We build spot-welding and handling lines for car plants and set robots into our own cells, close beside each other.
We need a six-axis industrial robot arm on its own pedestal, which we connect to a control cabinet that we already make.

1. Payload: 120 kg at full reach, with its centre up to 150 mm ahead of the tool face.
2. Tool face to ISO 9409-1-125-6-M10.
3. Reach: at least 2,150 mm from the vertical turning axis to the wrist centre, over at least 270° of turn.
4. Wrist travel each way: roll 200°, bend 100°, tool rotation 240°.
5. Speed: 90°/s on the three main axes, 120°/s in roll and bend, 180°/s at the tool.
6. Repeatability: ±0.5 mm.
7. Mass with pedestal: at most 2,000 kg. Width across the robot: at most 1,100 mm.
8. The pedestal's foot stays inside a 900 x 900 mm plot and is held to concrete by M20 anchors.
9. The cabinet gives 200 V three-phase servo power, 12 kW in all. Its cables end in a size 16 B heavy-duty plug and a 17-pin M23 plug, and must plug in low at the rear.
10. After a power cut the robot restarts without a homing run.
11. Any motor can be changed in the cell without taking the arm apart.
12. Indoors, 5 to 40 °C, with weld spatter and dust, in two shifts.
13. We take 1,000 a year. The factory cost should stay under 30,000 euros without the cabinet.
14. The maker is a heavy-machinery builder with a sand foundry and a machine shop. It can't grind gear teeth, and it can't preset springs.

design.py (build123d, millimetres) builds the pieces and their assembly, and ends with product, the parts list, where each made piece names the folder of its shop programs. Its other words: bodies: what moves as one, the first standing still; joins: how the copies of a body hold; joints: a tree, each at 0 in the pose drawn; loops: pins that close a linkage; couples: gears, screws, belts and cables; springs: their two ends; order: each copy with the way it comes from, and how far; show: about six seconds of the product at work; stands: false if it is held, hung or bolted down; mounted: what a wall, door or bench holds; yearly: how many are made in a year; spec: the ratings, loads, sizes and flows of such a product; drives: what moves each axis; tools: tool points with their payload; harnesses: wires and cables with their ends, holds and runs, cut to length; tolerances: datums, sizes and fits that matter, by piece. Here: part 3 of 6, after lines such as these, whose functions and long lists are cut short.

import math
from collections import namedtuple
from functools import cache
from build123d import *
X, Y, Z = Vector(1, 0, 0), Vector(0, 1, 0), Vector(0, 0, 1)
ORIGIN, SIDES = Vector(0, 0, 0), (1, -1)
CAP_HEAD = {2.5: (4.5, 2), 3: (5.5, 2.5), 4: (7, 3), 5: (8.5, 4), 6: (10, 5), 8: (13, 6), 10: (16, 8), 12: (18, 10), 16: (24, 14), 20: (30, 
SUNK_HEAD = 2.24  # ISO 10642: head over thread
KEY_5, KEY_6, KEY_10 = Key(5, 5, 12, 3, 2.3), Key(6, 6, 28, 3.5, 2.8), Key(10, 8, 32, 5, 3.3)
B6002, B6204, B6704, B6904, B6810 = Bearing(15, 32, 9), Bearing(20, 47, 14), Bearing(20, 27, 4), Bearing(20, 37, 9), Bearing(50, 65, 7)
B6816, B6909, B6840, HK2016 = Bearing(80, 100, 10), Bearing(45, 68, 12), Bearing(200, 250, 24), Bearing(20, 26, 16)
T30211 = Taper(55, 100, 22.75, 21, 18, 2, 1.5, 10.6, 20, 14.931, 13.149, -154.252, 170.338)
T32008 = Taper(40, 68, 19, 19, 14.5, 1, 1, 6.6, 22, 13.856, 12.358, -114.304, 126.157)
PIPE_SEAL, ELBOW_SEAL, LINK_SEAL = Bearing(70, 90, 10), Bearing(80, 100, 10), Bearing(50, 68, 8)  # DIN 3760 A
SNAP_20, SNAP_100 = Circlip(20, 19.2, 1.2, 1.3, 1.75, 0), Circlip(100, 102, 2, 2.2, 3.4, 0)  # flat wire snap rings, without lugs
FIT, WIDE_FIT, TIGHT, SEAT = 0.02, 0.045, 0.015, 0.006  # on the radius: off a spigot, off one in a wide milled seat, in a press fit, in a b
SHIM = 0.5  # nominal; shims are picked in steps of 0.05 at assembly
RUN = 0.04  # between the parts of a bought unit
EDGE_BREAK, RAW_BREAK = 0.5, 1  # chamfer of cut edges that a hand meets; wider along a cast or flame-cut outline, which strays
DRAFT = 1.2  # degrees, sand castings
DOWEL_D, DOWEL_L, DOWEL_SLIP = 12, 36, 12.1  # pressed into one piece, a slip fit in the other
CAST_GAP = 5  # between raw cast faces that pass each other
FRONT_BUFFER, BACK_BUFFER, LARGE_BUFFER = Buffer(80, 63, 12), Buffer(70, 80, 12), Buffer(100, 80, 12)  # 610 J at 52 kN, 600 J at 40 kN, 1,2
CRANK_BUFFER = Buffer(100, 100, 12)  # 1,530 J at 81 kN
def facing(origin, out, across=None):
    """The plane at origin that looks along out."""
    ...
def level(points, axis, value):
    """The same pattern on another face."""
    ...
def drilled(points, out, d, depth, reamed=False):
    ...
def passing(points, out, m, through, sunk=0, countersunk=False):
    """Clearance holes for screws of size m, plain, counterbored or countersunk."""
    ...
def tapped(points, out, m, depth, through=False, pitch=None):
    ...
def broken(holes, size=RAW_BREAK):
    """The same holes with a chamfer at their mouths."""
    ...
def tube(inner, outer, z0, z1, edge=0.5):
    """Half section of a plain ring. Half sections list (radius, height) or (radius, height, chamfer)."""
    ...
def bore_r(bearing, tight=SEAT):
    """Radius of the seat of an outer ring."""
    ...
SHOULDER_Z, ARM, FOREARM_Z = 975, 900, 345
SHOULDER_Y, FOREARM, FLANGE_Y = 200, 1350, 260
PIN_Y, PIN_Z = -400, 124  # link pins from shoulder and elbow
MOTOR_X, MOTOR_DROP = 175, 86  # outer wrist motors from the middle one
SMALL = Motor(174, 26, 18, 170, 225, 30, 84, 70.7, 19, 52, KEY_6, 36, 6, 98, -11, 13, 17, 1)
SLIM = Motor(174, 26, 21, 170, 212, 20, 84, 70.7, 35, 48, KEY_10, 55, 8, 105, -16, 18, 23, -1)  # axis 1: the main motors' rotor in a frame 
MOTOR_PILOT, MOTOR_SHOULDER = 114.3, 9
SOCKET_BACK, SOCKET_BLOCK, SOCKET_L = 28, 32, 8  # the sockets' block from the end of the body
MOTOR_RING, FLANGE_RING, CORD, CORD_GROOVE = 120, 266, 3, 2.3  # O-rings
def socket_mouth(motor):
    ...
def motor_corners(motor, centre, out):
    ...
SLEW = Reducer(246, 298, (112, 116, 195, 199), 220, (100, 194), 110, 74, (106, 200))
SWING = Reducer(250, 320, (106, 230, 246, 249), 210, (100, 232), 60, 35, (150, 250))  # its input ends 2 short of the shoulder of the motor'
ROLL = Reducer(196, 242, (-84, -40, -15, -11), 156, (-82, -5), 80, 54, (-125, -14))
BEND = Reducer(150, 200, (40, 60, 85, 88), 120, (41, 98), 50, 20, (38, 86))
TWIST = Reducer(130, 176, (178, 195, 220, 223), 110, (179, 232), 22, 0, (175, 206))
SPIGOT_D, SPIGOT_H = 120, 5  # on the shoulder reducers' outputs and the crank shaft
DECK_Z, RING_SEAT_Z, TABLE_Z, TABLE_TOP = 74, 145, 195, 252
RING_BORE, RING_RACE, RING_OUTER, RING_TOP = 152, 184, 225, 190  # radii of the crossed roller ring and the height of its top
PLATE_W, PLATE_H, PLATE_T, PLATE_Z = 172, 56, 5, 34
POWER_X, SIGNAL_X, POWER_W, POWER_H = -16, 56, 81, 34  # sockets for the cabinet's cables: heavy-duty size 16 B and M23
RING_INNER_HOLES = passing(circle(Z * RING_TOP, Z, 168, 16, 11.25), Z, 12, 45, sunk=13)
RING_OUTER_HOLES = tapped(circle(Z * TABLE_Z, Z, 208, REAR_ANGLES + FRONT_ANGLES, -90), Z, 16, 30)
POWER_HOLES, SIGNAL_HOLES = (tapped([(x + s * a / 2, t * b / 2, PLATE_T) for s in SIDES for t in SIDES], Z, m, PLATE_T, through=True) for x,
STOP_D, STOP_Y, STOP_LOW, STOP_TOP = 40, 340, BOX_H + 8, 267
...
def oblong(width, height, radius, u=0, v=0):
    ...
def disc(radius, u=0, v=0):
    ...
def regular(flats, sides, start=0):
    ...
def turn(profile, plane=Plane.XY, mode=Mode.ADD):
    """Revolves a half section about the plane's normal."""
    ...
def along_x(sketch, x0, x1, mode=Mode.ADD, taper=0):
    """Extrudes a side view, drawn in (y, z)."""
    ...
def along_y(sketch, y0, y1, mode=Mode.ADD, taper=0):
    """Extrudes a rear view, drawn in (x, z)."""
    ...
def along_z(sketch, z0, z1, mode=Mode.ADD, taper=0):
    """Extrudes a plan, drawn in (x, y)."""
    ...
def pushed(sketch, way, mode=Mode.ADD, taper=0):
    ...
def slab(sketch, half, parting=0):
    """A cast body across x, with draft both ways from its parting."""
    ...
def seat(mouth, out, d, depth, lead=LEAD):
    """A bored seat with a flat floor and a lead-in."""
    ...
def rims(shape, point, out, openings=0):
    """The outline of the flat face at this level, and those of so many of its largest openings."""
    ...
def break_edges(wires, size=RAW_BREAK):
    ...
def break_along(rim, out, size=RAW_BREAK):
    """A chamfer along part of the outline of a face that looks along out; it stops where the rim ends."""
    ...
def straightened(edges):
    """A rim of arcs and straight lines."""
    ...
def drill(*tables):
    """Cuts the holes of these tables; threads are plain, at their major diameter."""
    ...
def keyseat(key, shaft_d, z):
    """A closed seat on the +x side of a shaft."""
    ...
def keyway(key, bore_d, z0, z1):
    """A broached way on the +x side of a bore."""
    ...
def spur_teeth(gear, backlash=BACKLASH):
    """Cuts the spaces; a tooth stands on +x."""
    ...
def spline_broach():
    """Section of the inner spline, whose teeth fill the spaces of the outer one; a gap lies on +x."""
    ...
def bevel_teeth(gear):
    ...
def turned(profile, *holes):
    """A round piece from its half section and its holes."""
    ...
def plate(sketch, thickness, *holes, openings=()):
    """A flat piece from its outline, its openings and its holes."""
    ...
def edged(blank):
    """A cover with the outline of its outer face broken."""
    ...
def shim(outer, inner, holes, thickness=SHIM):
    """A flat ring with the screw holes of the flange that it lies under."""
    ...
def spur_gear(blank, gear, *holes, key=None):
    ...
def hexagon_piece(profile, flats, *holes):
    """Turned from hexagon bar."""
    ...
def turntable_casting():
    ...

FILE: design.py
def make_turntable():
    with BuildPart() as table:
        add(turntable_casting())
        for side in ((Z * TABLE_Z, -Z), (Z * TABLE_TOP, Z)):
            break_edges(rims(table.part, *side))
        seat(Z * TABLE_Z, -Z, SLEW.pilot, 6)
        seat(Z * TABLE_TOP, Z, PIPE_SEAL.outer, PIPE_SEAL.width)
        seat(Z * (TABLE_TOP - PIPE_SEAL.width), Z, SLEW.input_bore, 11, 0)
        seat(SLEW_MOTOR, Z, MOTOR_PILOT, 5)
        drill(TABLE_CASE_HOLES, TABLE_REAR_HOLES, TABLE_RING_HOLES, TABLE_FRONT_HOLES, TABLE_MOTOR_HOLES, TABLE_POST_HOLES, TABLE_DOWEL_HOLES, TABLE_NIPPLE, TABLE_OUTLET)
    return table.part


def make_slew_pinion():
    return spur_gear(SLEW_PINION_BLANK, SLEW_PINION, key=SLIM.key)


def make_centre_gear():
    return spur_gear(CENTRE_GEAR_BLANK, CENTRE_GEAR, CENTRE_GEAR_HOLES)


def make_bridge_post():
    return hexagon_piece(BRIDGE_POST, POST_FLATS, POST_HOLE)


def make_cable_bridge():
    return plate(outline(BRIDGE_PLAN), BRIDGE_T, BRIDGE_POST_HOLES, openings=[disc(TRUNK_GLAND / 2 + 0.25)])


def make_junction_board():
    return plate(oblong(BOARD_W, BOARD_D, 0), BOARD_T, BOARD_HOLES)


# ======================================================================== turret
@cache
def turret_skin():
    """Cheeks, horns and balancer clevises, before the fork is opened."""
    with BuildPart() as skin:
        slab(outline(CHEEK), TURRET_HALF)
        slab(outline(CLEVIS), CLEVIS_X)
    return skin.part


@cache
def turret_hollow():
    with BuildPart() as room:
        along_x(outline(CHEEK_HOLLOW), TURRET_WALL - TURRET_HALF, TURRET_HALF - TURRET_WALL)
        along_x(disc(CHEEK_R, SHOULDER_Y, SHOULDER_Z), -TURRET_HALF, TURRET_HALF, Mode.SUBTRACT)
        along_x(oblong(1200, 2400, 0) - outline(SADDLE_HOLLOW), -CHEEK_X - TURRET_WALL, CHEEK_X + TURRET_WALL, Mode.SUBTRACT)
        along_x(outline(SADDLE_HOLLOW), TURRET_WALL - CHEEK_X, CHEEK_X - TURRET_WALL)
        for s in SIDES:
            along_x(disc(24, *LIFT_BOSS), s * (TURRET_HALF - 50), s * TURRET_HALF, Mode.SUBTRACT)
            along_x(outline(HEEL_CORE), s * (HEEL_X + TURRET_WALL), s * (CHEEK_X - TURRET_WALL))
        along_z(disc(18, 0, SLEW_MOTOR.Y), HOIST_HOLE.points[0].Z, TURRET_DECK, Mode.SUBTRACT)
        along_y(oblong(*BOARD_RIB), BOARD_SEAT.origin.Y, BOARD_SEAT.origin.Y - TURRET_WALL, Mode.SUBTRACT)
        along_z(oblong(304, 338, 20, 0, 103), TABLE_TOP - 6, FOOT_TOP + 10)
        along_y(oblong(WINDOW_W, WINDOW_H, 12, 0, COVER_Z), 270, PAD_Y)
    return room.part


@cache
def turret_casting():
    skin, hollow = turret_skin(), turret_hollow()
    with BuildPart() as turret:
        add(skin)
        along_x(oblong(1200, 2600, 0), -CHEEK_X, CHEEK_X, Mode.SUBTRACT)
        slab(outline(SADDLE), CHEEK_X)
        along_z(disc(600), 0, TABLE_TOP, Mode.SUBTRACT)
        turn(TURRET_FOOT)
        lean = TURRET_HALF * math.tan(math.radians(DRAFT))
        along_z(polygon([(-TURRET_HALF, TABLE_NOSE + 3), (TURRET_HALF, TABLE_NOSE + 3), (TURRET_HALF, FRONT_Y - lean), (0, FRONT_Y), (-TURRET_HALF, FRONT_Y - lean)]), APRON_Z, TABLE_TOP)
        slab(outline(BEAM), BEAM_HALF)
        along_y(oblong(COVER_W + 26, COVER_H + 30, 24, 0, COVER_Z), PAD_Y - 14, PAD_Y, taper=30)
        slab(outline(STOP_BOSS), STOP_BOSS_HALF)
        for hole, radius in ((DECK_GLAND_HOLE, 26), (TURRET_STOP_HOLE, 13)):
            pushed(facing(hole.points[0], Z) * disc(radius), Z * -9)
        for s, spot in zip(SIDES, TURRET_BUFFER_HOLES.points):
            along_x(outline(BUFFER_BRACKET), s * (BRACKET_X - BRACKET_PAD), s * (CHEEK_X + 1))
            pushed(facing(spot, BRACKET_UP) * disc(BRACKET_PAD + 3), BRACKET_UP * FRONT_BUFFER.height, Mode.SUBTRACT)
            along_y(disc(CAN_R + CAST_GAP, s * BALANCER_X, SHOULDER_Z + LOW_PIN), SHOULDER_Y + CAN_Z - 3, SHOULDER_Y + CHEEK_R, Mode.SUBTRACT)  # room for the can
            along_x(disc(CHEEK_R, SHOULDER_Y, SHOULDER_Z), s * BOSS_X, s * CHEEK_X)
            along_x(polygon([(HEEL_Y, HEEL_Z[0]), (-136, HEEL_Z[0]), (-128, HEEL_Z[1]), (HEEL_Y, HEEL_Z[1])]), s * HEEL_X, s * CHEEK_X)
            along_z(oblong(CLEVIS_GAP, 100, 0, s * BALANCER_X, SHOULDER_Y), SHOULDER_Z + CLEVIS_FLOOR, SHOULDER_Z + 240, Mode.SUBTRACT)
            turn(CHEEK_BORE, facing(SHOULDER, X * s), Mode.SUBTRACT)
        add(hollow, mode=Mode.SUBTRACT)
        along_z(disc(STOP_D / 2 - 3, 0, STOP_Y), APRON_Z, STOP_TOP - 2, Mode.SUBTRACT)
    return turret.part


def foot_rim():
    """Back and sides of the turret's foot, as far as a cutter clears the apron."""
    rim = straightened([edge for edge in rims(turret_casting(), Z * TABLE_TOP, -Z)[0].edges() if edge.center().Y < TABLE_NOSE])
    return rim.trim(RUN_OUT / rim.length, 1 - RUN_OUT / rim.length)


def cheek_rim(side):
    """The arc where a reducer's seat meets the outline of its cheek."""
    return Wire([rims(turret_casting(), X * side * TURRET_HALF, X * side)[0].edges().filter_by(GeomType.CIRCLE).sort_by(SortBy.RADIUS)[-1]])


def make_turret():
    with BuildPart() as turret:
        add(turret_casting())
        break_along(foot_rim(), -Z)
        for s in SIDES:
            break_along(cheek_rim(s), X * s)
            seat(SHOULDER + X * s * TURRET_HALF, X * s, SWING.pilot, 38)
        seat((0, STOP_Y, APRON_Z), -Z, STOP_D, STOP_TOP - APRON_Z)
        drill(*TURRET_PIN_SEATS)
        drill(TURRET_FOOT_HOLES, TURRET_DOWEL_HOLES, TURRET_STOP_HOLE, TURRET_LEAD_HOLE, TURRET_EARTH_HOLE, HOIST_HOLE, TURRET_BUFFER_HOLES, *TURRET_ZERO_HOLES, *TURRET_THREADS, *TURRET_CLAMP_HOLES)
    return turret.part


def turret_cover_blank():
    return plate(oblong(COVER_W, COVER_H, 12), COVER_T, COVER_HOLES)


def make_turret_cover():
    return edged(turret_cover_blank())


def make_cover_gasket():
    return plate(oblong(COVER_W + 6, COVER_H + 8, 15), GASKET_T, passing([(x, y, GASKET_T) for x, y in COVER_BOLTS], Z, 16, GASKET_T), openings=[oblong(WINDOW_W, WINDOW_H, 12)])


def make_motor_flange():
    with BuildPart() as flange:
        along_z(disc(CHEEK_R), 0, MOTOR_FLANGE_T)
        chamfer(flange.edges().filter_by(GeomType.CIRCLE), EDGE_BREAK)
        seat(ORIGIN, -Z, SWING.carrier_d + 20, 4)
        seat(Z * MOTOR_FLANGE_T, Z, MOTOR_PILOT, MOTOR_FLANGE_T, EDGE_BREAK)
        drill(MOTOR_FLANGE_HOLES, MOTOR_FLANGE_THREADS, MOTOR_FLANGE_PORTS, MOTOR_FLANGE_NIPPLE, MOTOR_FLANGE_OUTLET)
    return flange.part


# ======================================================================== lower arm
@cache
def lower_arm_skin():
    with BuildPart() as skin:
        slab(outline(ARM_SIDE), ARM_HALF)
        slab(outline(FORK_SIDE), FORK_HALF)
        for s in SIDES:
            turn(EAR_POCKET, facing(Z * ARM, X * s), Mode.SUBTRACT)
    return skin.part

@cache
def lower_arm_casting():
    skin, inside = lower_arm_skin(), ARM_HALF - ARM_WALL
    with BuildPart() as slot:
        along_x(outline(CRANK_SLOT), -SLOT_HALF, SLOT_HALF)
        fillet(slot.edges().filter_by(Axis.Y).group_by(Axis.Z)[-1], CRANK_SLOT_FILLET)
    with BuildPart() as arm:
        add(skin)
        for s in SIDES:
            turn([(0, ARM_HALF), (CHEEK_R, ARM_HALF), (CHEEK_R - 0.5, HUB_X), (0, HUB_X)], facing(ORIGIN, X * s))
            along_x(outline(SPUR), s * LINK_ROOM, s * ARM_HALF)
            along_x(outline(SPUR_PAD), s * ARM_HALF, s * PAD_X)
            pushed(facing(STRIKER + X * s * BRACKET_X, ARM_FRONT_OUT) * oblong(2 * (PAD_X - BRACKET_X), 2 * BRACKET_PAD + 4, 8), ARM_FRONT_OUT * -45)
        along_x(oblong(80, 300, 0, -CRANK_R - 40), -LINK_ROOM, LINK_ROOM, Mode.SUBTRACT)
        along_z(oblong(2 * FORK_GAP, 300, 0), FORK_FLOOR, ARM + 130, Mode.SUBTRACT)
        along_x(outline(ARM_HOLLOW) - disc(HUB_R - 3), -inside, inside, Mode.SUBTRACT)
        along_x(outline(ARM_HOLLOW), -SLOT_HALF, SLOT_HALF, Mode.SUBTRACT)
        add(slot.part, mode=Mode.SUBTRACT)
        along_x(oblong(*FORK_CORE), 16 - FORK_HALF, FORK_HALF - 16, Mode.SUBTRACT)
        along_z(oblong(70, 100, 20), FORK_FLOOR - 24, FORK_FLOOR, Mode.SUBTRACT)
        for clip in ARM_CLIP_HOLES.points:  # ribs that carry the cable clips; cored out behind, so that the dent's ends stay one wall thick
            along_y(oblong(2 * inside + 2, 22, 0, 0, clip.Z), clip.Y, clip.Y - CLIP_RIB)
        dent = oblong(BACK_PANEL_W, DENT_Z[1] - DENT_Z[0], 12, 0, sum(DENT_Z) / 2)
        along_y(oblong(2 * inside + 2, DENT_Z[1] - DENT_Z[0] + 2 * ARM_WALL, 0, 0, sum(DENT_Z) / 2), DENT_Y + ARM_WALL, -ARM_NECK[0])
        along_y(dent, DENT_Y, -HUB_R, Mode.SUBTRACT)
        along_x(disc(*SCALLOP), -ARM_HALF, ARM_HALF, Mode.SUBTRACT)
        pushed(PANEL * oblong(PANEL_W + 3, PANEL_H + 3, 4), ARM_FRONT_OUT * 10, Mode.SUBTRACT)
        pushed(PANEL * oblong(*ARM_WINDOW), ARM_FRONT_OUT * -24, Mode.SUBTRACT)
        pushed(BACK_PANEL * oblong(BACK_PANEL_W, BACK_PANEL_H, 4), ARM_BACK_OUT * 10, Mode.SUBTRACT)
        along_x(disc(118), -HUB_X, SLOT_HALF, Mode.SUBTRACT)
        along_x(disc(TRUNNION_D / 2 - 3, 0, ARM), -FORK_HALF, FORK_HALF, Mode.SUBTRACT)
    return arm.part


def make_lower_arm():
    with BuildPart() as arm:
        add(lower_arm_casting())
        for s in SIDES:
            for x in (HUB_X, FORK_HALF):
                break_edges(rims(arm.part, X * s * x, X * s))
        seat(X * HUB_X, X, SPIGOT_D, SPIGOT_H + 1)
        seat(-X * HUB_X, -X, B6840.outer, B6840.width + 1)
        for s in SIDES:
            seat((s * FORK_HALF, 0, ARM), X * s, TRUNNION_D, FORK_HALF - FORK_GAP + 1)
        drill(ARM_HUB_HOLES, ARM_PANEL_HOLES, ARM_CLIP_HOLES, ARM_EARTH_HOLE, ARM_BUFFER_HOLE, SPUR_BUFFER_HOLES, *ARM_ZERO_HOLES, *ARM_EAR_HOLES, *ARM_DRAIN_HOLES, *ARM_PIN_BORES)
    return arm.part


def arm_cover_blank():
    return plate(oblong(PANEL_W, PANEL_H, 3), PANEL_T, PANEL_HOLES)


def make_arm_cover():
    return edged(arm_cover_blank())


def make_elbow_trunnion():
    return turned(TRUNNION, TRUNNION_HOLES, TRUNNION_THREAD)


def make_trunnion_shim():
    ring = shim(68, TRUNNION_D / 2 + 1, TRUNNION_HOLES)
    with BuildPart() as half:
        add(ring)
        split(bisect_by=Plane.YZ.offset(0.5))
    return half.part


def make_elbow_cap():
    return turned(ELBOW_CAP)


# ======================================================================== crank, counterweights and link
@cache
def crank_casting():
    with BuildPart() as relief:
        along_x(outline(CRANK_RELIEF), CRANK_HALF, 0, taper=5)
        fillet(relief.edges().group_by(Axis.X)[0], RELIEF_FILLET)
    with BuildPart() as crank:
        slab(outline(CRANK_SIDE), TAIL_HALF, CRANK_PARTING)
        for s in SIDES:
            along_x(polygon([(150, -150), (150, 220), (TAIL_FROM, 220), (TAIL_FROM, TAIL_LOW + 4), (-720, TAIL_LOW + 4), (-720, -150)]), s * TAIL_HALF, s * CRANK_HALF, Mode.SUBTRACT, 10)
            for pocket in CRANK_POCKETS:
                along_x(outline(pocket), s * TAIL_HALF, CRANK_PARTING + s * 9, Mode.SUBTRACT, 2)
        add(relief.part, mode=Mode.SUBTRACT)
    return crank.part


def make_crank():
    with BuildPart() as crank:
        add(crank_casting())
        seat(-X * CRANK_HALF, -X, SPIGOT_D, SPIGOT_H + 1)
        seat(CRANK_BUFFER_HOLE.points[0] - Z * 4, -Z, CRANK_BUFFER.d + 4, 4, 0)
        drill(CRANK_HUB_HOLES, CRANK_HUB_THREADS, CRANK_HUB_DOWEL, CRANK_ZERO_HOLE, CRANK_BUFFER_HOLE, *CRANK_TAIL_HOLES, *CRANK_DOWEL_HOLES)
    return crank.part


def weight_holes(side):
    """Screw, dowel and lifting holes of a counterweight, whose inner face is z = 0."""
    return (broken(passing([(y, z, side * WEIGHT_T) for y, z in WEIGHT_BOLTS], Z * side, 16, WEIGHT_T, sunk=17), EDGE_BREAK),
            drilled([(y, z, 0) for y, z in WEIGHT_DOWELS], -Z * side, DOWEL_SLIP, 20, reamed=True), broken(tapped([(*WEIGHT_LIFT, side * WEIGHT_T / 2)], Y, 12, 22)))


def counterweight(side):
    with BuildPart() as weight:
        along_z(outline(WEIGHT_SIDE), 0, side * WEIGHT_T)
        break_edges(rims(weight.part, Z * side * WEIGHT_T, Z * side))
        break_edges(rims(weight.part, ORIGIN, -Z * side), WEIGHT_BREAK)
        seat((PIN_Y, PIN_Z, 0), -Z * side, 2 * LINK_EYE, PIVOT_FLOAT, 0)
        seat((PIN_Y, PIN_Z, side * PIVOT_FLOAT), -Z * side, SLEEVE_D, WEIGHT_T)
        seat((PIN_Y, PIN_Z, side * WEIGHT_T), Z * side, SLEEVE_D, WEIGHT_T / 2, EDGE_BREAK)
        if side > 0:  # keyway, away from the nose
            along_z(oblong(2 * KEY_6.hub, KEY_6.width, 0, PIN_Y - SLEEVE_D / 2, PIN_Z), 0, WEIGHT_T, Mode.SUBTRACT)
        seat((TIE_Y, TIE_Z, 0), -Z * side, PIVOT_D + 1, WEIGHT_T)
        drill(*weight_holes(side))
    return weight.part


def make_right_counterweight():
    return counterweight(1)


def make_left_counterweight():
    return counterweight(-1)


@cache
def link_casting():
    with BuildPart() as link:
        slab(outline(LINK_SIDE), LINK_HALF)
        for s in SIDES:
            along_x(outline([(0, 80, 17), (0, ARM - 80, 17)]), s * LINK_HALF, s * 9, Mode.SUBTRACT, 3)
        for z in (0, ARM):
            along_x(disc(30, 0, z), -LINK_HALF, LINK_HALF, Mode.SUBTRACT)
    return link.part


def make_link():
    with BuildPart() as link:
        add(link_casting())
        for s in SIDES:
            break_edges(rims(link.part, X * s * LINK_HALF, X * s, openings=1))
            for z in (0, ARM):
                seat((s * LINK_HALF, 0, z), X * s, 2 * bore_r(T32008, TIGHT), LINK_HALF - LINK_CUP)
        drill(*LINK_NIPPLES, LINK_WEB_HOLES)
    return link.part


def make_crank_shaft():
    return turned(CRANK_SHAFT, CRANK_SHAFT_HOLES, CRANK_SHAFT_DOWEL, CRANK_SHAFT_SCREWS)


def make_crank_pin():
    with BuildPart() as pin:
        turn(CRANK_PIN)
        keyseat(KEY_6, SLEEVE_D, CRANK_PIN_KEY)
        drill(*CRANK_PIN_HOLES)
    return pin.part


def make_crank_pin_cap():
    return turned(CRANK_PIN_CAP)


def make_lug_sleeve():
    return turned(LUG_SLEEVE)


def make_link_pin():
    return turned(LINK_PIN)


def make_pivot_ring():
    return turned(PIVOT_RING)


def make_cone_spacer():
    return turned(CONE_SPACER)


def make_pivot_shim():
    return turned(tube(PIVOT_D / 2 + 0.05, LINK_SEAL.bore / 2, 0, SHIM, 0))


def make_tie_rod():
    return turned(TIE_ROD)


def make_tie_spacer():
    return turned(TIE_SPACER)


def make_pivot_nut():
    return hexagon_piece(PIVOT_NUT, NUT_FLATS)


# ======================================================================== balancers
def make_balancer_eye():
    with BuildPart() as eye:
        along_z(outline(EYE_SIDE), 0, EYE_T)
        seat(Z * EYE_T, Z, EYE_BUSH.outer, EYE_T)
    return eye.part


def make_rod_eye():
    blank = make_balancer_eye()
    with BuildPart() as eye:
        add(blank)
        drill(ROD_EYE_HOLE)
    return eye.part


def make_balancer_can():
    return turned(CAN)


def make_can_end():
    return turned(CAN_END, CAN_JACK_HOLES)


def make_can_head():
    return turned(CAN_HEAD, CAN_HEAD_HOLES)


def make_balancer_rod():
    return turned(ROD)


def make_balancer_piston():
    return turned(PISTON, PISTON_HOLES)


def coil(spring):
    return turned(tube(spring.outer / 2 - spring.wire, spring.outer / 2, 0, SPRING_L, 0))


def make_balancer_spring():
    return coil(OUTER_SPRING)


def make_inner_balancer_spring():
    return coil(INNER_SPRING)


def make_guide_tube():
    return turned(tube(GUIDE_D / 2 - GUIDE_WALL, GUIDE_D / 2, SPRING_Z, SPRING_Z + GUIDE_L, 0))


def make_balancer_pin():
    return hexagon_piece(BALANCER_PIN, PIN_FLATS)


# ======================================================================== upper arm
def lobes():
    """Rear view of the bulge over the two gear trains."""
    low = FOREARM_Z - MOTOR_DROP
    right = [(MOTOR_X, low, LOBE_R), LOBE_NECK]
    return outline([(0, low - LOBE_R - 4, 0), *right, (0, FOREARM_Z, DRUM + 4), *[(-x, z, r) for x, z, r in reversed(right)]])


@cache
def elbow_housing_skin():
    crown = CASE_FRONT + LOBE_T - 1
    lean = 300 * math.tan(math.radians(DRAFT))
    with BuildPart() as skin:
        along_y(lobes(), CASE_FRONT, CASE_FRONT + LOBE_T)
        fillet(skin.edges().group_by(Axis.Y)[-1], LOBE_EDGE)
        along_z(polygon([(0, crown), (300, crown - lean), (300, 0), (-300, 0), (-300, crown - lean)]), 0, 500, Mode.SUBTRACT)
        slab(outline(HOUSING_WEB), LUG_HALF)
        along_y(oblong(600, 1000, 0), CASE_FRONT, CASE_BACK, Mode.SUBTRACT)
        fillet([edge for s in SIDES for edge in rims(skin.part, X * s * LUG_HALF, X * s)[0].edges() if edge.is_interior], LOBE_FILLET)
        along_y(disc(DRUM, 0, FOREARM_Z), CASE_FRONT, HOUSING_FRONT)
    return skin.part


@cache
def elbow_housing_casting():
    skin = elbow_housing_skin()
    with BuildPart() as slot:
        along_x(outline(HOUSING_SLOT), -LUG_GAP, LUG_GAP)
        fillet(slot.edges().filter_by(Plane.YZ), SLOT_FILLET)
    with BuildPart() as duct:
        along_x(outline(HOUSING_DUCT), -LUG_GAP - 16, LUG_GAP + 16)
        fillet([edge for edge in duct.edges().filter_by(Plane.YZ) if edge.center().Y > CASE_FRONT], SLOT_FILLET)
    with BuildPart() as housing:
        add(skin)
        add([slot.part, duct.part], mode=Mode.SUBTRACT)
        along_x(disc(END_CAP_D / 2 - 3), -LUG_HALF, LUG_HALF, Mode.SUBTRACT)
        turn([(0, CASE_FRONT), (WHEEL_ROOM, CASE_FRONT), (WHEEL_ROOM, -88), (95, -88), (95, HOUSING_FRONT), (0, HOUSING_FRONT)], facing(ROLL_AXIS, Y), Mode.SUBTRACT)
    return housing.part


def make_elbow_housing():
    with BuildPart() as housing:
        add(elbow_housing_casting())
        break_edges(rims(housing.part, Y * HOUSING_FRONT, Y))
        seat(ROLL_AXIS + Y * HOUSING_FRONT, Y, ROLL.pilot, 45)
        split(bisect_by=Plane.YZ.offset(LOBE_FLAT), keep=Keep.BOTTOM)
        for s in SIDES:
            seat(X * s * LUG_HALF, X * s, 2 * bore_r(T30211, CUP_TIGHT), LUG_HALF - CUP_X)
            seat(X * s * CUP_X, X * s, END_CAP_D, CUP_X - LUG_GAP + 1)
        drill(HOUSING_CASE_HOLES, HOUSING_DOWEL_HOLES, HOUSING_TUBE_HOLES, HOUSING_GLAND_HOLE, HOUSING_NIPPLES, *HOUSING_CLAMP_HOLES)
    return housing.part


def motor_pads():
    return [oblong(SMALL.square + 2 * (m.X == 0), SMALL.square, SMALL.corner, m.X, m.Z) for m in WRIST_MOTORS]


def gear_trains(half):
    """Rear view of the room along both gear trains."""
    return [outline([(0, FOREARM_Z, half + 8), (m.X, m.Z, half)]) for m in WRIST_MOTORS[:2]]


@cache
def gear_case_hollow():
    back, front, inside = CASE_BACK + CASE_PLATE, CASE_FRONT - CASE_WALL, CASE_HALF - CASE_WALL - 2
    with BuildPart() as room:
        along_y(polygon([(0, 276), (MOTOR_X, 192), (inside, 192), (inside, CASE_EAVES - 10), (0, CASE_RIDGE - 15), (-inside, CASE_EAVES - 10), (-inside, 192), (-MOTOR_X, 192)]), back, front)  # gears
        along_y(polygon([(-inside, CASE_LOW - 1), (inside, CASE_LOW - 1), (inside, 180), (MOTOR_X - 4, 180), (0, 262), (4 - MOTOR_X, 180), (-inside, 180)]), back, front)  # cables, open below
        for s in SIDES:
            along_x(oblong(600, 470, 0) - disc(*RIB_WINDOW), *[s * x for x in LUG_SIDES], Mode.SUBTRACT)
        for p in IDLERS:
            along_y(disc(22, p.X, p.Z), back, IDLER_SEAT + 2, Mode.SUBTRACT)
        for p in CASE_BOLTS:
            along_y(disc(BOLT_BOSS, p.X, p.Z), back, front, Mode.SUBTRACT)
        along_y(outline(RIDGE_RIB), back, front, Mode.SUBTRACT)
        along_y(disc(WHEEL_ROOM, 0, FOREARM_Z), back, front)
        for x, _, z in CASE_DOWELS:
            along_y(disc(14, x, z), front - 16, front, Mode.SUBTRACT)
        for train in gear_trains(57):
            along_y(train, front, CASE_FRONT)
        along_y(oblong(100, 76, 20, 0, DUCT_Z), front, CASE_FRONT)
        for m in WRIST_MOTORS:
            along_y(disc(MOTOR_PILOT / 2 - 3, m.X, m.Z), CASE_BACK, back)
    return room.part


@cache
def gear_case_casting():
    hollow, parting = gear_case_hollow(), CASE_BACK + MOTOR_PAD
    with BuildPart() as case:
        along_y(polygon(GABLE), parting, CASE_FRONT, taper=DRAFT)
        along_y(oblong(2 * CASE_HALF, CASE_STEP - CASE_LOW, 0, 0, (CASE_STEP + CASE_LOW) / 2), parting, parting - 2.5, taper=30)
        for gland in CASE_GLAND_HOLES.points[:2]:
            along_y(disc(24, gland.X, gland.Z), parting, CASE_BACK, Mode.SUBTRACT)
        along_y(oblong(2 * CASE_HALF, 2 * CASE_STEP, 0), CASE_FRONT, CASE_FRONT - 2, Mode.SUBTRACT, 30)
        for pad in motor_pads():
            along_y(pad, parting, CASE_BACK)
        for s, _, inner, outer in LUGS:
            along_x(outline(LINK_LUG), *[s * x for x in LUG_SIDES])
            along_x(disc(40, PIN_Y, PIN_Z), s * inner, s * outer)
        add(hollow, mode=Mode.SUBTRACT)
    return case.part


def gable_rim(case):
    """Sides and roof of the gear case's joint face, which stand out round the elbow housing."""
    return [edge for edge in rims(case, Y * CASE_FRONT, Y)[0].edges() if edge.bounding_box().max.Z > FOREARM_Z]


def pad_rim():
    """The outline of the middle motor's pad, where it stands clear of the other two."""
    rim = Wire([edge for edge in rims(gear_case_casting(), Y * CASE_BACK, -Y)[0].edges() if edge.center().Z > FOREARM_Z + 10])
    return rim.trim(SMALL.corner / rim.length, 1 - SMALL.corner / rim.length)


def make_gear_case():
    with BuildPart() as case:
        add(gear_case_casting())
        break_edges(gable_rim(case.part))
        break_along(pad_rim(), -Y, EDGE_BREAK)
        for m in WRIST_MOTORS:
            seat(m, -Y, MOTOR_PILOT, 6)
        for s, bore, inner, outer in LUGS:
            seat((s * outer, PIN_Y, PIN_Z), X * s, bore, outer - inner + 1)
        for p in level(IDLERS, Y, IDLER_SEAT + 2):
            seat(p, Y, IDLER_SPOT, 2, 0)
        drill(CASE_HOLES, CASE_MOTOR_HOLES, CASE_IDLER_HOLES, CASE_GLAND_HOLES, CASE_DOWEL_HOLES, CASE_EARTH_HOLE, *CASE_NIPPLES, *CASE_OUTLETS)
    return case.part


def make_wrist_pinion():
    return spur_gear(WRIST_PINION_BLANK, WRIST_PINION, key=SMALL.key)


def make_idler_gear():
    return spur_gear(IDLER_BLANK, IDLER)

def make_idler_pin():
    return turned(IDLER_PIN, *IDLER_PIN_HOLES)


def make_idler_spacer():
    return turned(IDLER_SPACER)


def make_roll_wheel():
    return spur_gear(ROLL_WHEEL_BLANK, ROLL_WHEEL, ROLL_WHEEL_HOLES)


def make_bend_wheel():
    return spur_gear(BEND_WHEEL_BLANK, BEND_WHEEL, BEND_WHEEL_HOLE, key=KEY_6)


def make_arm_tube():
    return turned(tube(ARM_TUBE_D / 2 - ARM_TUBE_WALL, ARM_TUBE_D / 2, *ARM_TUBE_ENDS, 0))


def make_tube_flange():
    return turned(tube_flange(), TUBE_FLANGE_HOLES, TUBE_FLANGE_SINKS, TUBE_ZERO_HOLE)


def make_roll_tube():
    return turned(tube(ROLL_TUBE_D / 2 - ROLL_TUBE_WALL, ROLL_TUBE_D / 2, *ROLL_TUBE_ENDS, 0))


def make_rear_roll_flange():
    return turned(roll_flange(), ROLL_REAR_HOLES)


def make_front_roll_flange():
    with BuildPart() as flange:
        turn(FRONT_FLANGE)
        along_z(spline_broach(), -ROLL_PILOT_H, SPLINE_HUB, Mode.SUBTRACT)
        drill(*ROLL_FRONT_HOLES)
    return flange.part


def make_roll_spline():
    with BuildPart() as stub:
        turn(ROLL_SPLINE)
        spur_teeth(SPLINE, SPLINE.backlash)
    return stub.part


def make_tube_collar():
    return turned(TUBE_COLLAR)


def make_steady_carrier():
    return turned(STEADY_CARRIER)


def make_bend_tube():
    with BuildPart() as shaft:
        turn(tube(BEND_TUBE_BORE / 2, BEND_TUBE_STOCK / 2, *BEND_TUBE_ENDS, 0))
        for ends in BEND_TUBE_SEATS:
            turn(tube(BEND_TUBE_D / 2, BEND_TUBE_STOCK, *ends, 0), mode=Mode.SUBTRACT)
        for z in BEND_TUBE_KEYS:
            keyseat(KEY_6, BEND_TUBE_D, z)
        drill(*BEND_TUBE_MOUTHS)
    return shaft.part


def make_core_shaft():
    with BuildPart() as shaft:
        along_z(disc(CORE_STOCK / 2), *CORE_ENDS)
        for d, places in ((CORE_D, CORE_SEATS), (SNAP_20.groove, STEADY_GROOVES)):
            for ends in places:
                turn(tube(d / 2, CORE_STOCK, *ends, 0), mode=Mode.SUBTRACT)
        for z in CORE_KEYS:
            keyseat(KEY_6, CORE_D, z)
    return shaft.part


def coupling(profile, hole):
    with BuildPart() as sleeve:
        turn(profile)
        keyway(KEY_6, 2 * profile[0][0], 0, profile[-1][1])
        drill(hole)
    return sleeve.part


def make_tube_coupling():
    return coupling(TUBE_COUPLING, TUBE_COUPLING_HOLE)


def make_core_coupling():
    return coupling(CORE_COUPLING, CORE_COUPLING_HOLE)


# ======================================================================== wrist
@cache
def wrist_housing_skin():
    with BuildPart() as skin:
        slab(disc(WRIST_R + 1), WRIST_HALF)
        turn(WRIST_NECK, facing(ORIGIN, Y, Z))
    return skin.part


@cache
def wrist_housing_casting():
    skin = wrist_housing_skin()
    with BuildPart() as housing:
        add(skin)
        along_x(disc(BEND.pilot / 2 - 3), -WRIST_HALF, WRIST_HALF, Mode.SUBTRACT)
        turn([(0, NECK_Y), (38, NECK_Y), (38, -170), (44, -164), (44, -40), (0, -40)], facing(ORIGIN, Y, Z), Mode.SUBTRACT)
    return housing.part


def make_wrist_housing():
    with BuildPart() as housing:
        add(wrist_housing_casting())
        for s in SIDES:
            break_along(*rims(wrist_housing_casting(), X * s * WRIST_HALF, X * s), X * s, EDGE_BREAK)
        for s in SIDES:
            seat(X * s * WRIST_HALF, X * s, BEND.pilot, 21)
        seat(Y * NECK_Y, -Y, CARTRIDGE_D, 60)
        split(bisect_by=Plane.YZ.offset(NECK_FLAT), keep=Keep.BOTTOM)
        drill(WRIST_BEND_HOLES, WRIST_COVER_HOLES, WRIST_ROLL_HOLES, WRIST_DOWEL_HOLES, WRIST_CARTRIDGE_HOLES, WRIST_NIPPLE, WRIST_OUTLET, *WRIST_ZERO_HOLES)
    return housing.part


def make_bevel_cartridge():
    return turned(CARTRIDGE, CARTRIDGE_HOLES)


def make_cartridge_shim():
    return shim(ROLL_BEARING.bore / 2 - 1, CARTRIDGE_D / 2 + 0.5, CARTRIDGE_HOLES)


def make_crown_shim():
    return shim(BEND.input_d / 2 - 1, BEND.input_bore / 2 + 0.5, CROWN_HOLES)


def make_mitre_shim():
    return turned(tube(B6002.bore / 2 + 0.05, 10.5, MITRE_SEAT, MITRE_BACK, 0))


def make_bend_pinion():
    with BuildPart() as gear:
        turn(BEND_PINION_BLANK)
        bevel_teeth(BEND_PINION)
        keyseat(KEY_6, BEND_TUBE_D, PINION_KEY)
    return gear.part


def make_crown_gear():
    with BuildPart() as gear:
        turn(CROWN_BLANK)
        bevel_teeth(CROWN)
        drill(CROWN_HOLES)
    return gear.part


def make_mitre_gear():
    with BuildPart() as gear:
        turn(MITRE_BLANK)
        bevel_teeth(MITRE)
        keyway(KEY_5, B6002.bore, MITRE_FACE, MITRE_SEAT)
    return gear.part


def make_twist_shaft():
    with BuildPart() as shaft:
        turn(TWIST_SHAFT)
        keyseat(KEY_5, B6002.bore, MITRE_KEY)
        keyseat(KEY_6, CORE_D, TWIST_KEY)
        drill(GEAR_END_HOLE)
    return shaft.part


def make_twist_shaft_spacer():
    return turned(TWIST_SPACER)


def make_cross_shaft():
    with BuildPart() as shaft:
        turn(CROSS_SHAFT)
        for z in (MITRE_KEY, SPUR_KEY):
            keyseat(KEY_5, B6002.bore, z)
        drill(GEAR_END_HOLE, SPUR_END_HOLE)
    return shaft.part


def make_wrist_side_cover():
    return turned(SIDE_COVER, SIDE_COVER_HOLES)


def make_side_gear():
    return spur_gear(SIDE_GEAR_BLANK, SIDE_GEAR, key=KEY_5)


def make_side_idler():
    return spur_gear(SIDE_IDLER_BLANK, SIDE_IDLER)


def make_side_idler_pin():
    return turned(SIDE_PIN, SIDE_PIN_HOLE)


@cache
def gear_arm_casting():
    """x runs toward the tool flange, z outward along the bend axis."""
    with BuildPart() as arm:
        along_z(outline(GEAR_ARM_SIDE), GEAR_RIM, SIDE_X, taper=DRAFT)
        along_z(disc(GEAR_PILOT / 2 - 1.5, HEAD_Y), SIDE_X - 14, MITRE_BACK, taper=3)
        turn([(0, SIDE_X), (GEAR_PILOT / 2 - FIT, SIDE_X), (GEAR_PILOT / 2 - FIT, SIDE_X - 14), (0, SIDE_X - 14)], facing(X * HEAD_Y, Z))
        along_z(outline([(0, 0, GEAR_ROOM_R), (HEAD_Y, 0, GEAR_ROOM_R)]), GEAR_RIM, GEAR_FLOOR, Mode.SUBTRACT, 3)
    return arm.part


def make_gear_arm():
    with BuildPart() as arm:
        add(gear_arm_casting())
        seat(Z * GEAR_FLOOR, Z, 2 * bore_r(B6810), 10)
        seat((HEAD_Y / 2, 0, GEAR_FLOOR), Z, SIDE_PIN_SPOT, 1, 0)
        seat((HEAD_Y, 0, GEAR_FLOOR), Z, 2 * bore_r(B6002), GEAR_FLOOR - OUTER_X + B6002.width)
        seat((HEAD_Y, 0, MITRE_BACK), -Z, 2 * bore_r(B6002), B6002.width)
        along_z(disc(14, HEAD_Y), MITRE_BACK, OUTER_X, Mode.SUBTRACT)
        drill(GEAR_ARM_HOLES, GEAR_ARM_LID_HOLES, GEAR_ARM_PIN_HOLE, GEAR_ARM_NIPPLE, GEAR_ARM_OUTLET)
    return arm.part


def make_gear_arm_lid():
    return plate(outline(GEAR_ARM_SIDE), LID_T, LID_HOLES)


@cache
def wrist_head_skin():
    with BuildPart() as skin:
        for s in SIDES:
            along_z(outline(HEAD_PLAN), 0, s * 74, taper=DRAFT)
        along_x(outline(HEAD_SIDE), -SIDE_X, HEAD_ARM[1], Mode.INTERSECT)
        for s in SIDES:
            along_x(polygon([(y, s * z) for y, z in HEAD_BEVEL]), -SIDE_X, 76, Mode.SUBTRACT)
            along_x(polygon([(y, s * z) for y, z in HEAD_BEVEL]), 76, 82, Mode.SUBTRACT, 45)
        turn(HEAD_BARREL, facing(ORIGIN, Y))
    return skin.part


@cache
def wrist_head_casting():
    skin, (x0, x1, y0, y1, half) = wrist_head_skin(), HEAD_ROOM
    with BuildPart() as head:
        add(skin)
        along_y(oblong(x1 - x0, 2 * half, 16, (x0 + x1) / 2), y0, y1 - 10, Mode.SUBTRACT)
        along_y(disc(TWIST.pilot / 2 - 3), 160, HEAD_FRONT, Mode.SUBTRACT)
        along_x(disc(GEAR_PILOT / 2 - 3, HEAD_Y), -SIDE_X, x0 + 10, Mode.SUBTRACT)
    return head.part


def head_rim():
    """The outline of the wrist head's front."""
    return straightened(rims(wrist_head_casting().split(Plane.XY.offset(BARREL_FLAT), Keep.BOTTOM), Y * HEAD_FRONT, Y)[0].edges())


def head_side_rim():
    """The outline of the gear arm's seat."""
    return straightened([edge for edge in rims(wrist_head_casting(), -X * SIDE_X, -X)[0].edges() if edge.center().Y < HEAD_FRONT - 1])


def make_wrist_head():
    with BuildPart() as head:
        add(wrist_head_casting())
        along_x(disc(HEAD_ARM_R + 4), HEAD_ARM[0] - 4, HEAD_ARM[0], Mode.SUBTRACT)
        seat(X * HEAD_ARM[0], -X, BEND.carrier_d, BEND.carrier[1] - HEAD_ARM[0])
        seat(Y * HEAD_FRONT, Y, TWIST.pilot, 18)
        split(bisect_by=Plane.XY.offset(BARREL_FLAT), keep=Keep.BOTTOM)
        break_along(head_rim(), Y)
        break_along(head_side_rim(), -X)
        seat((-SIDE_X, HEAD_Y, 0), -X, GEAR_PILOT, 16)
        along_x(disc(GEAR_PILOT / 2 - 0.5, HEAD_Y), -SIDE_X, HEAD_ROOM[0] + 4, Mode.SUBTRACT)
        drill(HEAD_ARM_HOLES, HEAD_FRONT_HOLES, HEAD_SIDE_HOLES, HEAD_NIPPLE, HEAD_OUTLET, *HEAD_ZERO_HOLES)
    return head.part


def make_tool_flange():
    return turned(TOOL_FLANGE, TOOL_HOLES, TOOL_PIN_HOLE, TOOL_DOWEL_HOLE, TOOL_ZERO_HOLE, TOOL_FLANGE_HOLES)


def make_flange_lid():
    return plate(disc(39.8), FLANGE_LID_T)


# ======================================================================== bought units
def motor_end_hole(motor):
    return tapped([Z * motor.reach], Z, motor.end_screw, 18)


def make_motor_stator(motor, *holes):
    block = SOCKET_BACK - motor.body
    with BuildPart() as stator:
        along_z(regular(motor.flats, 8, 22.5), -motor.plate, -motor.body)
        if motor.flats > 2 * motor.cap_r + 20:
            chamfer(stator.edges().group_by(Axis.Z)[0], 9)
        along_z(oblong(motor.square, motor.square, motor.corner), 0, -motor.plate)
        turn([(0, 0), (MOTOR_PILOT / 2 - FIT, 0), (MOTOR_PILOT / 2 - FIT, 4, 1), (0, 4)])
        turn(tube(MOTOR_RING / 2 - 0.5, MOTOR_RING / 2 + CORD + 0.5, -CORD_GROOVE, 0, 0), mode=Mode.SUBTRACT)
        height = motor.socket_y - motor.flats / 2
        along_z(oblong(2.6 * motor.power_d + 6, 2 * height, 4, 0, motor.socket_y - 2), block + SOCKET_BLOCK / 2, block - SOCKET_BLOCK / 2)
        for x, d in ((motor.power_x, motor.power_d), (motor.signal_x, 12)):
            turn([(0, -SOCKET_L), (d / 2, -SOCKET_L), (d / 2, 0), (d / 2 - 1.5, 0), (d / 2 - 1.5, -1), (0, -1)], facing((x, motor.socket_y, socket_mouth(motor)), Z * motor.plugs))
        neck, gap = motor.shaft / 2 + 3 + RUN, motor.rotor + 0.6
        turn([(0, 4), (neck, 4), (neck, -25), (gap, -25), (gap, -125), (10 + RUN, -125), (10 + RUN, -145), (66, -145), (66, -motor.body), (0, -motor.body)], mode=Mode.SUBTRACT)
        drill(passing(motor_corners(motor, Z * -motor.plate, -Z), -Z, 12, motor.plate), *holes)
    return stator.part


def make_motor_rotor(motor):
    neck, shaft = motor.shaft / 2 + 3, motor.shaft / 2 - 0.01
    with BuildPart() as rotor:
        turn([(0, -motor.body), (10, -motor.body), (10, RUN - 125), (motor.rotor, RUN - 125), (motor.rotor, -25 - RUN), (neck, -25 - RUN), (neck, MOTOR_SHOULDER), (shaft, MOTOR_SHOULDER), (shaft, motor.reach, 1), (0, motor.reach)])
        keyseat(motor.key, motor.shaft, (MOTOR_SHOULDER + motor.reach) / 2)
        drill(motor_end_hole(motor))
    return rotor.part


def make_motor_brake():
    return turned(tube(10.1, 66, -190, -145, 1))


def make_pulse_coder():
    return turned([(10.1, -190), (40, -190), (40, -228, 3), (0, -228), (0, -226), (10.1, -226)])


def make_encoder_cap(motor):
    r, end = motor.cap_r, -motor.body - motor.cap
    return turned([(r - 12, -motor.body), (r, -motor.body), (r - 2, end, motor.cap / 3), (0, end), (0, end + 3), (r - 12, end + 3)])


def race(radius, z0, z1, play=0):
    """The rib by which one part of a unit runs in the next, going up the half section."""
    third = (z1 - z0) / 3
    return [(radius + play, z0 + third - play), (radius + 3 + play, z0 + third - play), (radius + 3 + play, z1 - third + play), (radius + play, z1 - third + play)]


def make_reducer_case(unit, holes, far_pilot=None):
    (z0, f0, f1, z1), inner = unit.case, unit.carrier_d / 2 - FIT
    near, far = (d / 2 - (WIDE_FIT if d > 150 else FIT) for d in (unit.pilot, far_pilot or unit.pilot))
    with BuildPart() as case:
        turn([(inner + RUN, z0), (near, z0, 1), (near, f0), (unit.flange / 2, f0, 1), (unit.flange / 2, f1, 1), (far, f1), (far, z1, 1), (inner + RUN, z1), *race(inner, z0, z1, RUN)[::-1]])
        if far_pilot:
            turn(tube(FLANGE_RING / 2 - 0.5, FLANGE_RING / 2 + CORD + 0.5, f1 - CORD_GROOVE, f1, 0), mode=Mode.SUBTRACT)
        drill(holes)
    return case.part


def input_race(unit, play=0):
    return race(unit.input_d / 2 - FIT, max(unit.input[0], unit.carrier[0]), min(unit.input[1], unit.carrier[1]), play)


def make_reducer_carrier(unit, *holes, spigot=0, recess=0):
    (z0, z1), outer, inner = unit.carrier, unit.carrier_d / 2 - FIT, unit.input_d / 2 - FIT + RUN
    with BuildPart() as carrier:
        turn([(inner, z0), (outer, z0, 1), *race(outer, unit.case[0], unit.case[3]), (outer, z1, 1), (inner, z1), *input_race(unit, RUN)[::-1]])
        if spigot:
            turn([(0, z0 - SPIGOT_H), (spigot / 2 - FIT, z0 - SPIGOT_H, 1), (spigot / 2 - FIT, z0), (0, z0)])
        if recess:
            seat(Z * z1, Z, recess, 5)
        drill(*holes)
    return carrier.part


def make_reducer_input(unit, *holes, key=None):
    (z0, z1), outer, inner = unit.input, unit.input_d / 2 - FIT, unit.input_bore / 2
    with BuildPart() as shaft:
        turn([(inner, z0), (outer, z0, 0.5), *input_race(unit), (outer, z1, 0.5), (inner, z1)])
        if key:
            keyway(key, unit.input_bore, z0, z1)
        if not inner:
            along_z(disc(B6002.bore / 2 - 0.01), HEAD_Y + MITRE_FACE + 0.5, z0)
            keyseat(KEY_5, B6002.bore, HEAD_Y + MITRE_KEY)
        drill(*holes)
    return shaft.part


def make_slew_inner_ring():
    r = RING_RACE - WIDE_FIT
    return turned([(RING_BORE, RING_SEAT_Z), (r, RING_SEAT_Z, 0.5), *race(r, 151, RING_TOP), (r, RING_TOP), (RING_BORE, RING_TOP)], RING_INNER_HOLES)


def make_slew_outer_ring():
    r = RING_RACE - WIDE_FIT
    return turned([(r + RUN, 151), (RING_OUTER, 151, 1), (RING_OUTER, TABLE_Z, 1), (r + RUN, TABLE_Z), *race(r, 151, RING_TOP, RUN)[::-1]], RING_OUTER_HOLES)


def make_roll_inner_ring():
    bore, width = ROLL_BEARING.bore / 2, ROLL_BEARING.width
    with BuildPart() as ring:
        turn([(bore, 0, 0.5), (88, 0), *race(88, 0, width), (88, width), (bore, width, 0.5)])
        drill(passing(level(NECK_BOLTS, Z, width), Z, 10, width))
        for dowel in NECK_DOWELS:
            ends = [dowel + dowel.normalized() * s * NECK_SLOT for s in SIDES]
            along_z(outline([(p.X, p.Y, NECK_DOWEL_SLIP / 2) for p in ends]), 0, width, Mode.SUBTRACT)
    return ring.part


def make_roll_outer_ring():
    outer, width, pilot = ROLL_BEARING.outer / 2, ROLL_BEARING.width, ROLL.pilot / 2 - FIT
    return turned([(88 + RUN, -4), (pilot, -4, 1), (pilot, 0), (outer, 0), (outer, width - 1, 1), (88 + RUN, width - 1), *race(88, 0, width, RUN)[::-1]], ROLL_OUTER_HOLES)


def make_inner_ring(b):
    """Of a ball bearing, with the balls as a band."""
    r, step = b.bore / 2, (b.outer - b.bore) / 6
    return turned([(r, 0, 0.3), (r + step, 0), (r + step, b.width / 4), (r + 2.3 * step, b.width / 4), (r + 2.3 * step, 0.75 * b.width), (r + step, 0.75 * b.width), (r + step, b.width), (r, b.width, 0.3)])


def make_outer_ring(b):
    r, step = b.outer / 2, (b.outer - b.bore) / 6
    track, low, high = r - 0.7 * step + RUN, b.width / 4 - RUN, 0.75 * b.width + RUN
    return turned([(r - step, 0), (r, 0, 0.3), (r, b.width, 0.3), (r - step, b.width), (r - step, high), (track, high), (track, low), (r - step, low)])


def make_taper_cup(b):
    slope = math.tan(math.radians(b.angle))
    with BuildPart() as ring:
        along_z(disc(b.outer / 2), 0, b.cup)
        fillet(ring.edges().filter_by(GeomType.CIRCLE).sort_by(Axis.Z)[0], b.cup_r)
        turn([(0, 0), (RUN - b.apex * slope, 0), (RUN + (b.cup - b.apex) * slope, b.cup), (0, b.cup)], mode=Mode.SUBTRACT)
    return ring.part


def make_taper_cone(b):
    """Inner ring, rollers and cage."""
    half, lean, long = math.radians(b.angle - b.lean), math.radians(b.lean), 0.68 * b.cone
    low, high = b.width - 0.87 * b.cone, b.width - 0.19 * b.cone
    r_low, r_high = ((z - b.apex) * math.tan(lean - half) + 0.05 for z in (low, high))
    cage, flare, sheet = (b.bore + b.outer) / 4 + 0.2 * b.roller, 0.41 * b.cone * math.tan(lean), 0.12 * b.roller
    with BuildPart() as ring:
        with Locations((0, 0, (low + high) / 2)):
            Cone(cage - flare, cage + flare, 0.82 * b.cone)
            Cone(cage - flare - sheet, cage + flare - sheet, 0.82 * b.cone, mode=Mode.SUBTRACT)
        with Locations(*[Rot(0, 0, 360 * k / b.rollers) * Pos(0, 0, b.apex) * Rot(0, b.lean, 0) * Pos(0, 0, b.reach) for k in range(b.rollers)]):
            Cone((b.reach - long / 2) * math.tan(half), (b.reach + long / 2) * math.tan(half), long)
        turn([(b.bore / 2, b.width - b.cone), (r_low + sheet, b.width - b.cone), (r_low + sheet, low), (r_low, low), (r_high, high),
              (r_high + 0.35 * b.roller, high), (r_high + 0.35 * b.roller, b.width), (b.bore / 2, b.width)])
        fillet(ring.edges().filter_by(GeomType.CIRCLE).group_by(Axis.Z)[-1].sort_by(SortBy.RADIUS)[0], b.cone_r)
    return ring.part


def make_shaft_seal(b):
    inner, outer = b.bore / 2, b.outer / 2
    return turned([(outer - 2, 0), (outer, 0, 0.5), (outer, b.width), (inner + 1.5, b.width), (inner, 4), (inner, 2.5), (inner + 2.5, 2.5), (inner + 3, b.width - 2), (outer - 2, b.width - 2)])


def make_bush(b):
    return turned(tube(b.bore / 2 + FIT, b.outer / 2, 0, b.width, 0.3))


def make_o_ring(bore, cord=CORD):
    with BuildPart() as ring:
        Torus((bore + cord) / 2, cord / 2)
    return ring.part

def make_circlip(c):
    root, way = c.groove / 2, 1 if c.groove < c.d else -1
    with BuildPart() as clip:
        turn(tube(*sorted((root, root + way * c.lug)), 0, c.thick, 0))
        along_z(oblong(2 * root, 4 + 2 * c.lug, 0, root), 0, c.thick, Mode.INTERSECT)
        turn(tube(*sorted((root, root + way * c.back)), 0, c.thick, 0))
        along_z(oblong(2 * root, 4, 0, root), 0, c.thick, Mode.SUBTRACT)
        for s in SIDES:
            along_z(disc(1, root + way * c.lug / 2 - 0.7, s * (2 + c.lug / 2)), 0, c.thick, Mode.SUBTRACT)
    return clip.part


def make_dowel(d, length):
    return turned([(0, 0), (d / 2, 0, 0.8), (d / 2, length, 0.8), (0, length)])


def make_snap_ring(c):
    root, way = c.groove / 2, 1 if c.groove < c.d else -1
    with BuildPart() as ring:
        turn(tube(*sorted((root, root + way * c.back)), 0, c.thick, 0))
        along_z(oblong(2 * root, 4, 0, root), 0, c.thick, Mode.SUBTRACT)
    return ring.part


def make_lock_washer():
    return turned(tube(3.05, 5.9, 0, 1.6, 0))


def make_end_cap():
    r = END_CAP_D / 2
    return turned([(0, 0), (r, 0, 0.5), (r, END_CAP_T), (r - 2, END_CAP_T), (r - 2, 2), (0, 2)])


def make_key(key):
    """Along z, with its underside on x = 0."""
    ends = (key.length - key.width) / 2
    with BuildPart() as piece:
        along_x(outline([(0, -ends, key.width / 2), (0, ends, key.width / 2)]), 0, key.height)
    return piece.part


def make_end_washer(m, outer, thick):
    """Countersunk washer for a shaft's end."""
    return turned([(0, 0), (outer / 2, 0), (outer / 2, thick, 0.8), (0, thick)], passing([Z * thick], Z, m, thick, countersunk=True))


@cache
def make_cap_screw(m, length):
    head, key = CAP_HEAD[m]
    with BuildPart() as screw:
        turn([(0, -length), (m / 2, -length, 0.5), (m / 2, 0), (head / 2, 0), (head / 2, m, m / 10), (0, m)])
        along_z(regular(key, 6), m, 0.45 * m, Mode.SUBTRACT)
    return screw.part


@cache
def make_sunk_screw(m, length):
    head = SUNK_HEAD * m
    with BuildPart() as screw:
        turn([(0, -length), (m / 2, -length, 0.5), (m / 2, (m - head) / 2), (head / 2, 0), (0, 0)])
        along_z(regular(0.625 * m, 6), 0, -0.45 * m, Mode.SUBTRACT)
    return screw.part


def make_set_screw(m, length):
    with BuildPart() as screw:
        turn([(0, -length), (m / 2, -length, 0.8), (m / 2, 0), (0, 0)])
        along_z(regular(m / 2, 6), 0, -2, Mode.SUBTRACT)
    return screw.part


def make_standoff():
    return hexagon_piece([(0, -6), (1.5, -6), (1.5, 0), (3.2, 0), (3.2, STANDOFF), (1.5, STANDOFF), (1.5, 1), (0, 1)], 5.5)


def make_grease_nipple():
    """DIN 71412 A, M6."""
    return hexagon_piece([(0, -5), (3, -5), (3, 0), (4.1, 0), (4.1, 3), (2.2, 3.5), (2.2, 5.5), (3.25, 7), (3.25, 8), (2, 10), (0, 10)], 7)


def make_buffer(b):
    return turned([(0, -15), (b.stud / 2, -15, 0.5), (b.stud / 2, 0), (b.d / 2, 0), (b.d / 2, b.height, 3), (0, b.height)])


def make_eye_bolt():
    """DIN 580, M10."""
    with BuildPart() as bolt:
        turn([(0, -17), (5, -17, 0.9), (5, 0), (12.5, 0), (12.5, 3.6), (2.8, 8), (0, 8)])
        with Locations(Plane.XZ.shift_origin(Z * 22.5)):
            Torus(17.5, 5)
    return bolt.part


def make_stop_sleeve():
    return turned(STOP_SLEEVE)


def make_gland(m, bundle):
    return hexagon_piece([(m / 2 - 2.5, -14), (m / 2, -14), (m / 2, 0), (m / 2 + 4.5, 0), (m / 2 + 4.5, 5), (m / 2, 5), (m / 2, 8), (m / 2 + 4.5, 8), (m / 2 + 4.5, 17), (bundle / 2 + 2, 24), (bundle / 2, 24), (bundle / 2, 10), (m / 2 - 2.5, 6)], m + 4)


def make_gland_nut():
    return hexagon_piece(tube(TRUNK_GLAND / 2, 34, 0, 7), 60)


def clip_screw_x(bundle):
    return bundle / 2 + 9


def make_p_clip(bundle):
    """Lined band; the screw stands at the origin, the bundle runs along y on its +x side."""
    x, r = clip_screw_x(bundle), bundle / 2 + 2.5
    with BuildPart() as clip:
        along_y(disc(r, x, r), -7.5, 7.5)
        along_z(oblong(x + 7.5, 15, 0, (x - 7.5) / 2), 0, 2)
        along_y(disc(bundle / 2, x, r), -7.5, 7.5, Mode.SUBTRACT)
        drill(passing([Z * 2], Z, 6, 2))
    return clip.part


def make_power_socket():
    with BuildPart() as socket:
        along_z(oblong(113, 43, 3, POWER_X), PLATE_T, PLATE_T + 4)
        along_z(oblong(POWER_W, POWER_H, 3, POWER_X), -16, 32)
        along_z(oblong(POWER_W - 6, POWER_H - 6, 2, POWER_X), 14, 32, Mode.SUBTRACT)
        drill(passing(level(POWER_HOLES.points, Z, PLATE_T + 4), Z, 4, 4))
    return socket.part


def make_signal_socket():
    with BuildPart() as socket:
        along_z(oblong(26, 26, 3, SIGNAL_X), PLATE_T, PLATE_T + 3)
        turn([(0, -16), (9.7, -16), (9.7, PLATE_T), (11.5, PLATE_T), (11.5, 26), (9.5, 26), (9.5, 12), (0, 12)], facing(X * SIGNAL_X, Z))
        drill(passing(level(SIGNAL_HOLES.points, Z, PLATE_T + 3), Z, 2.5, 3))
    return socket.part
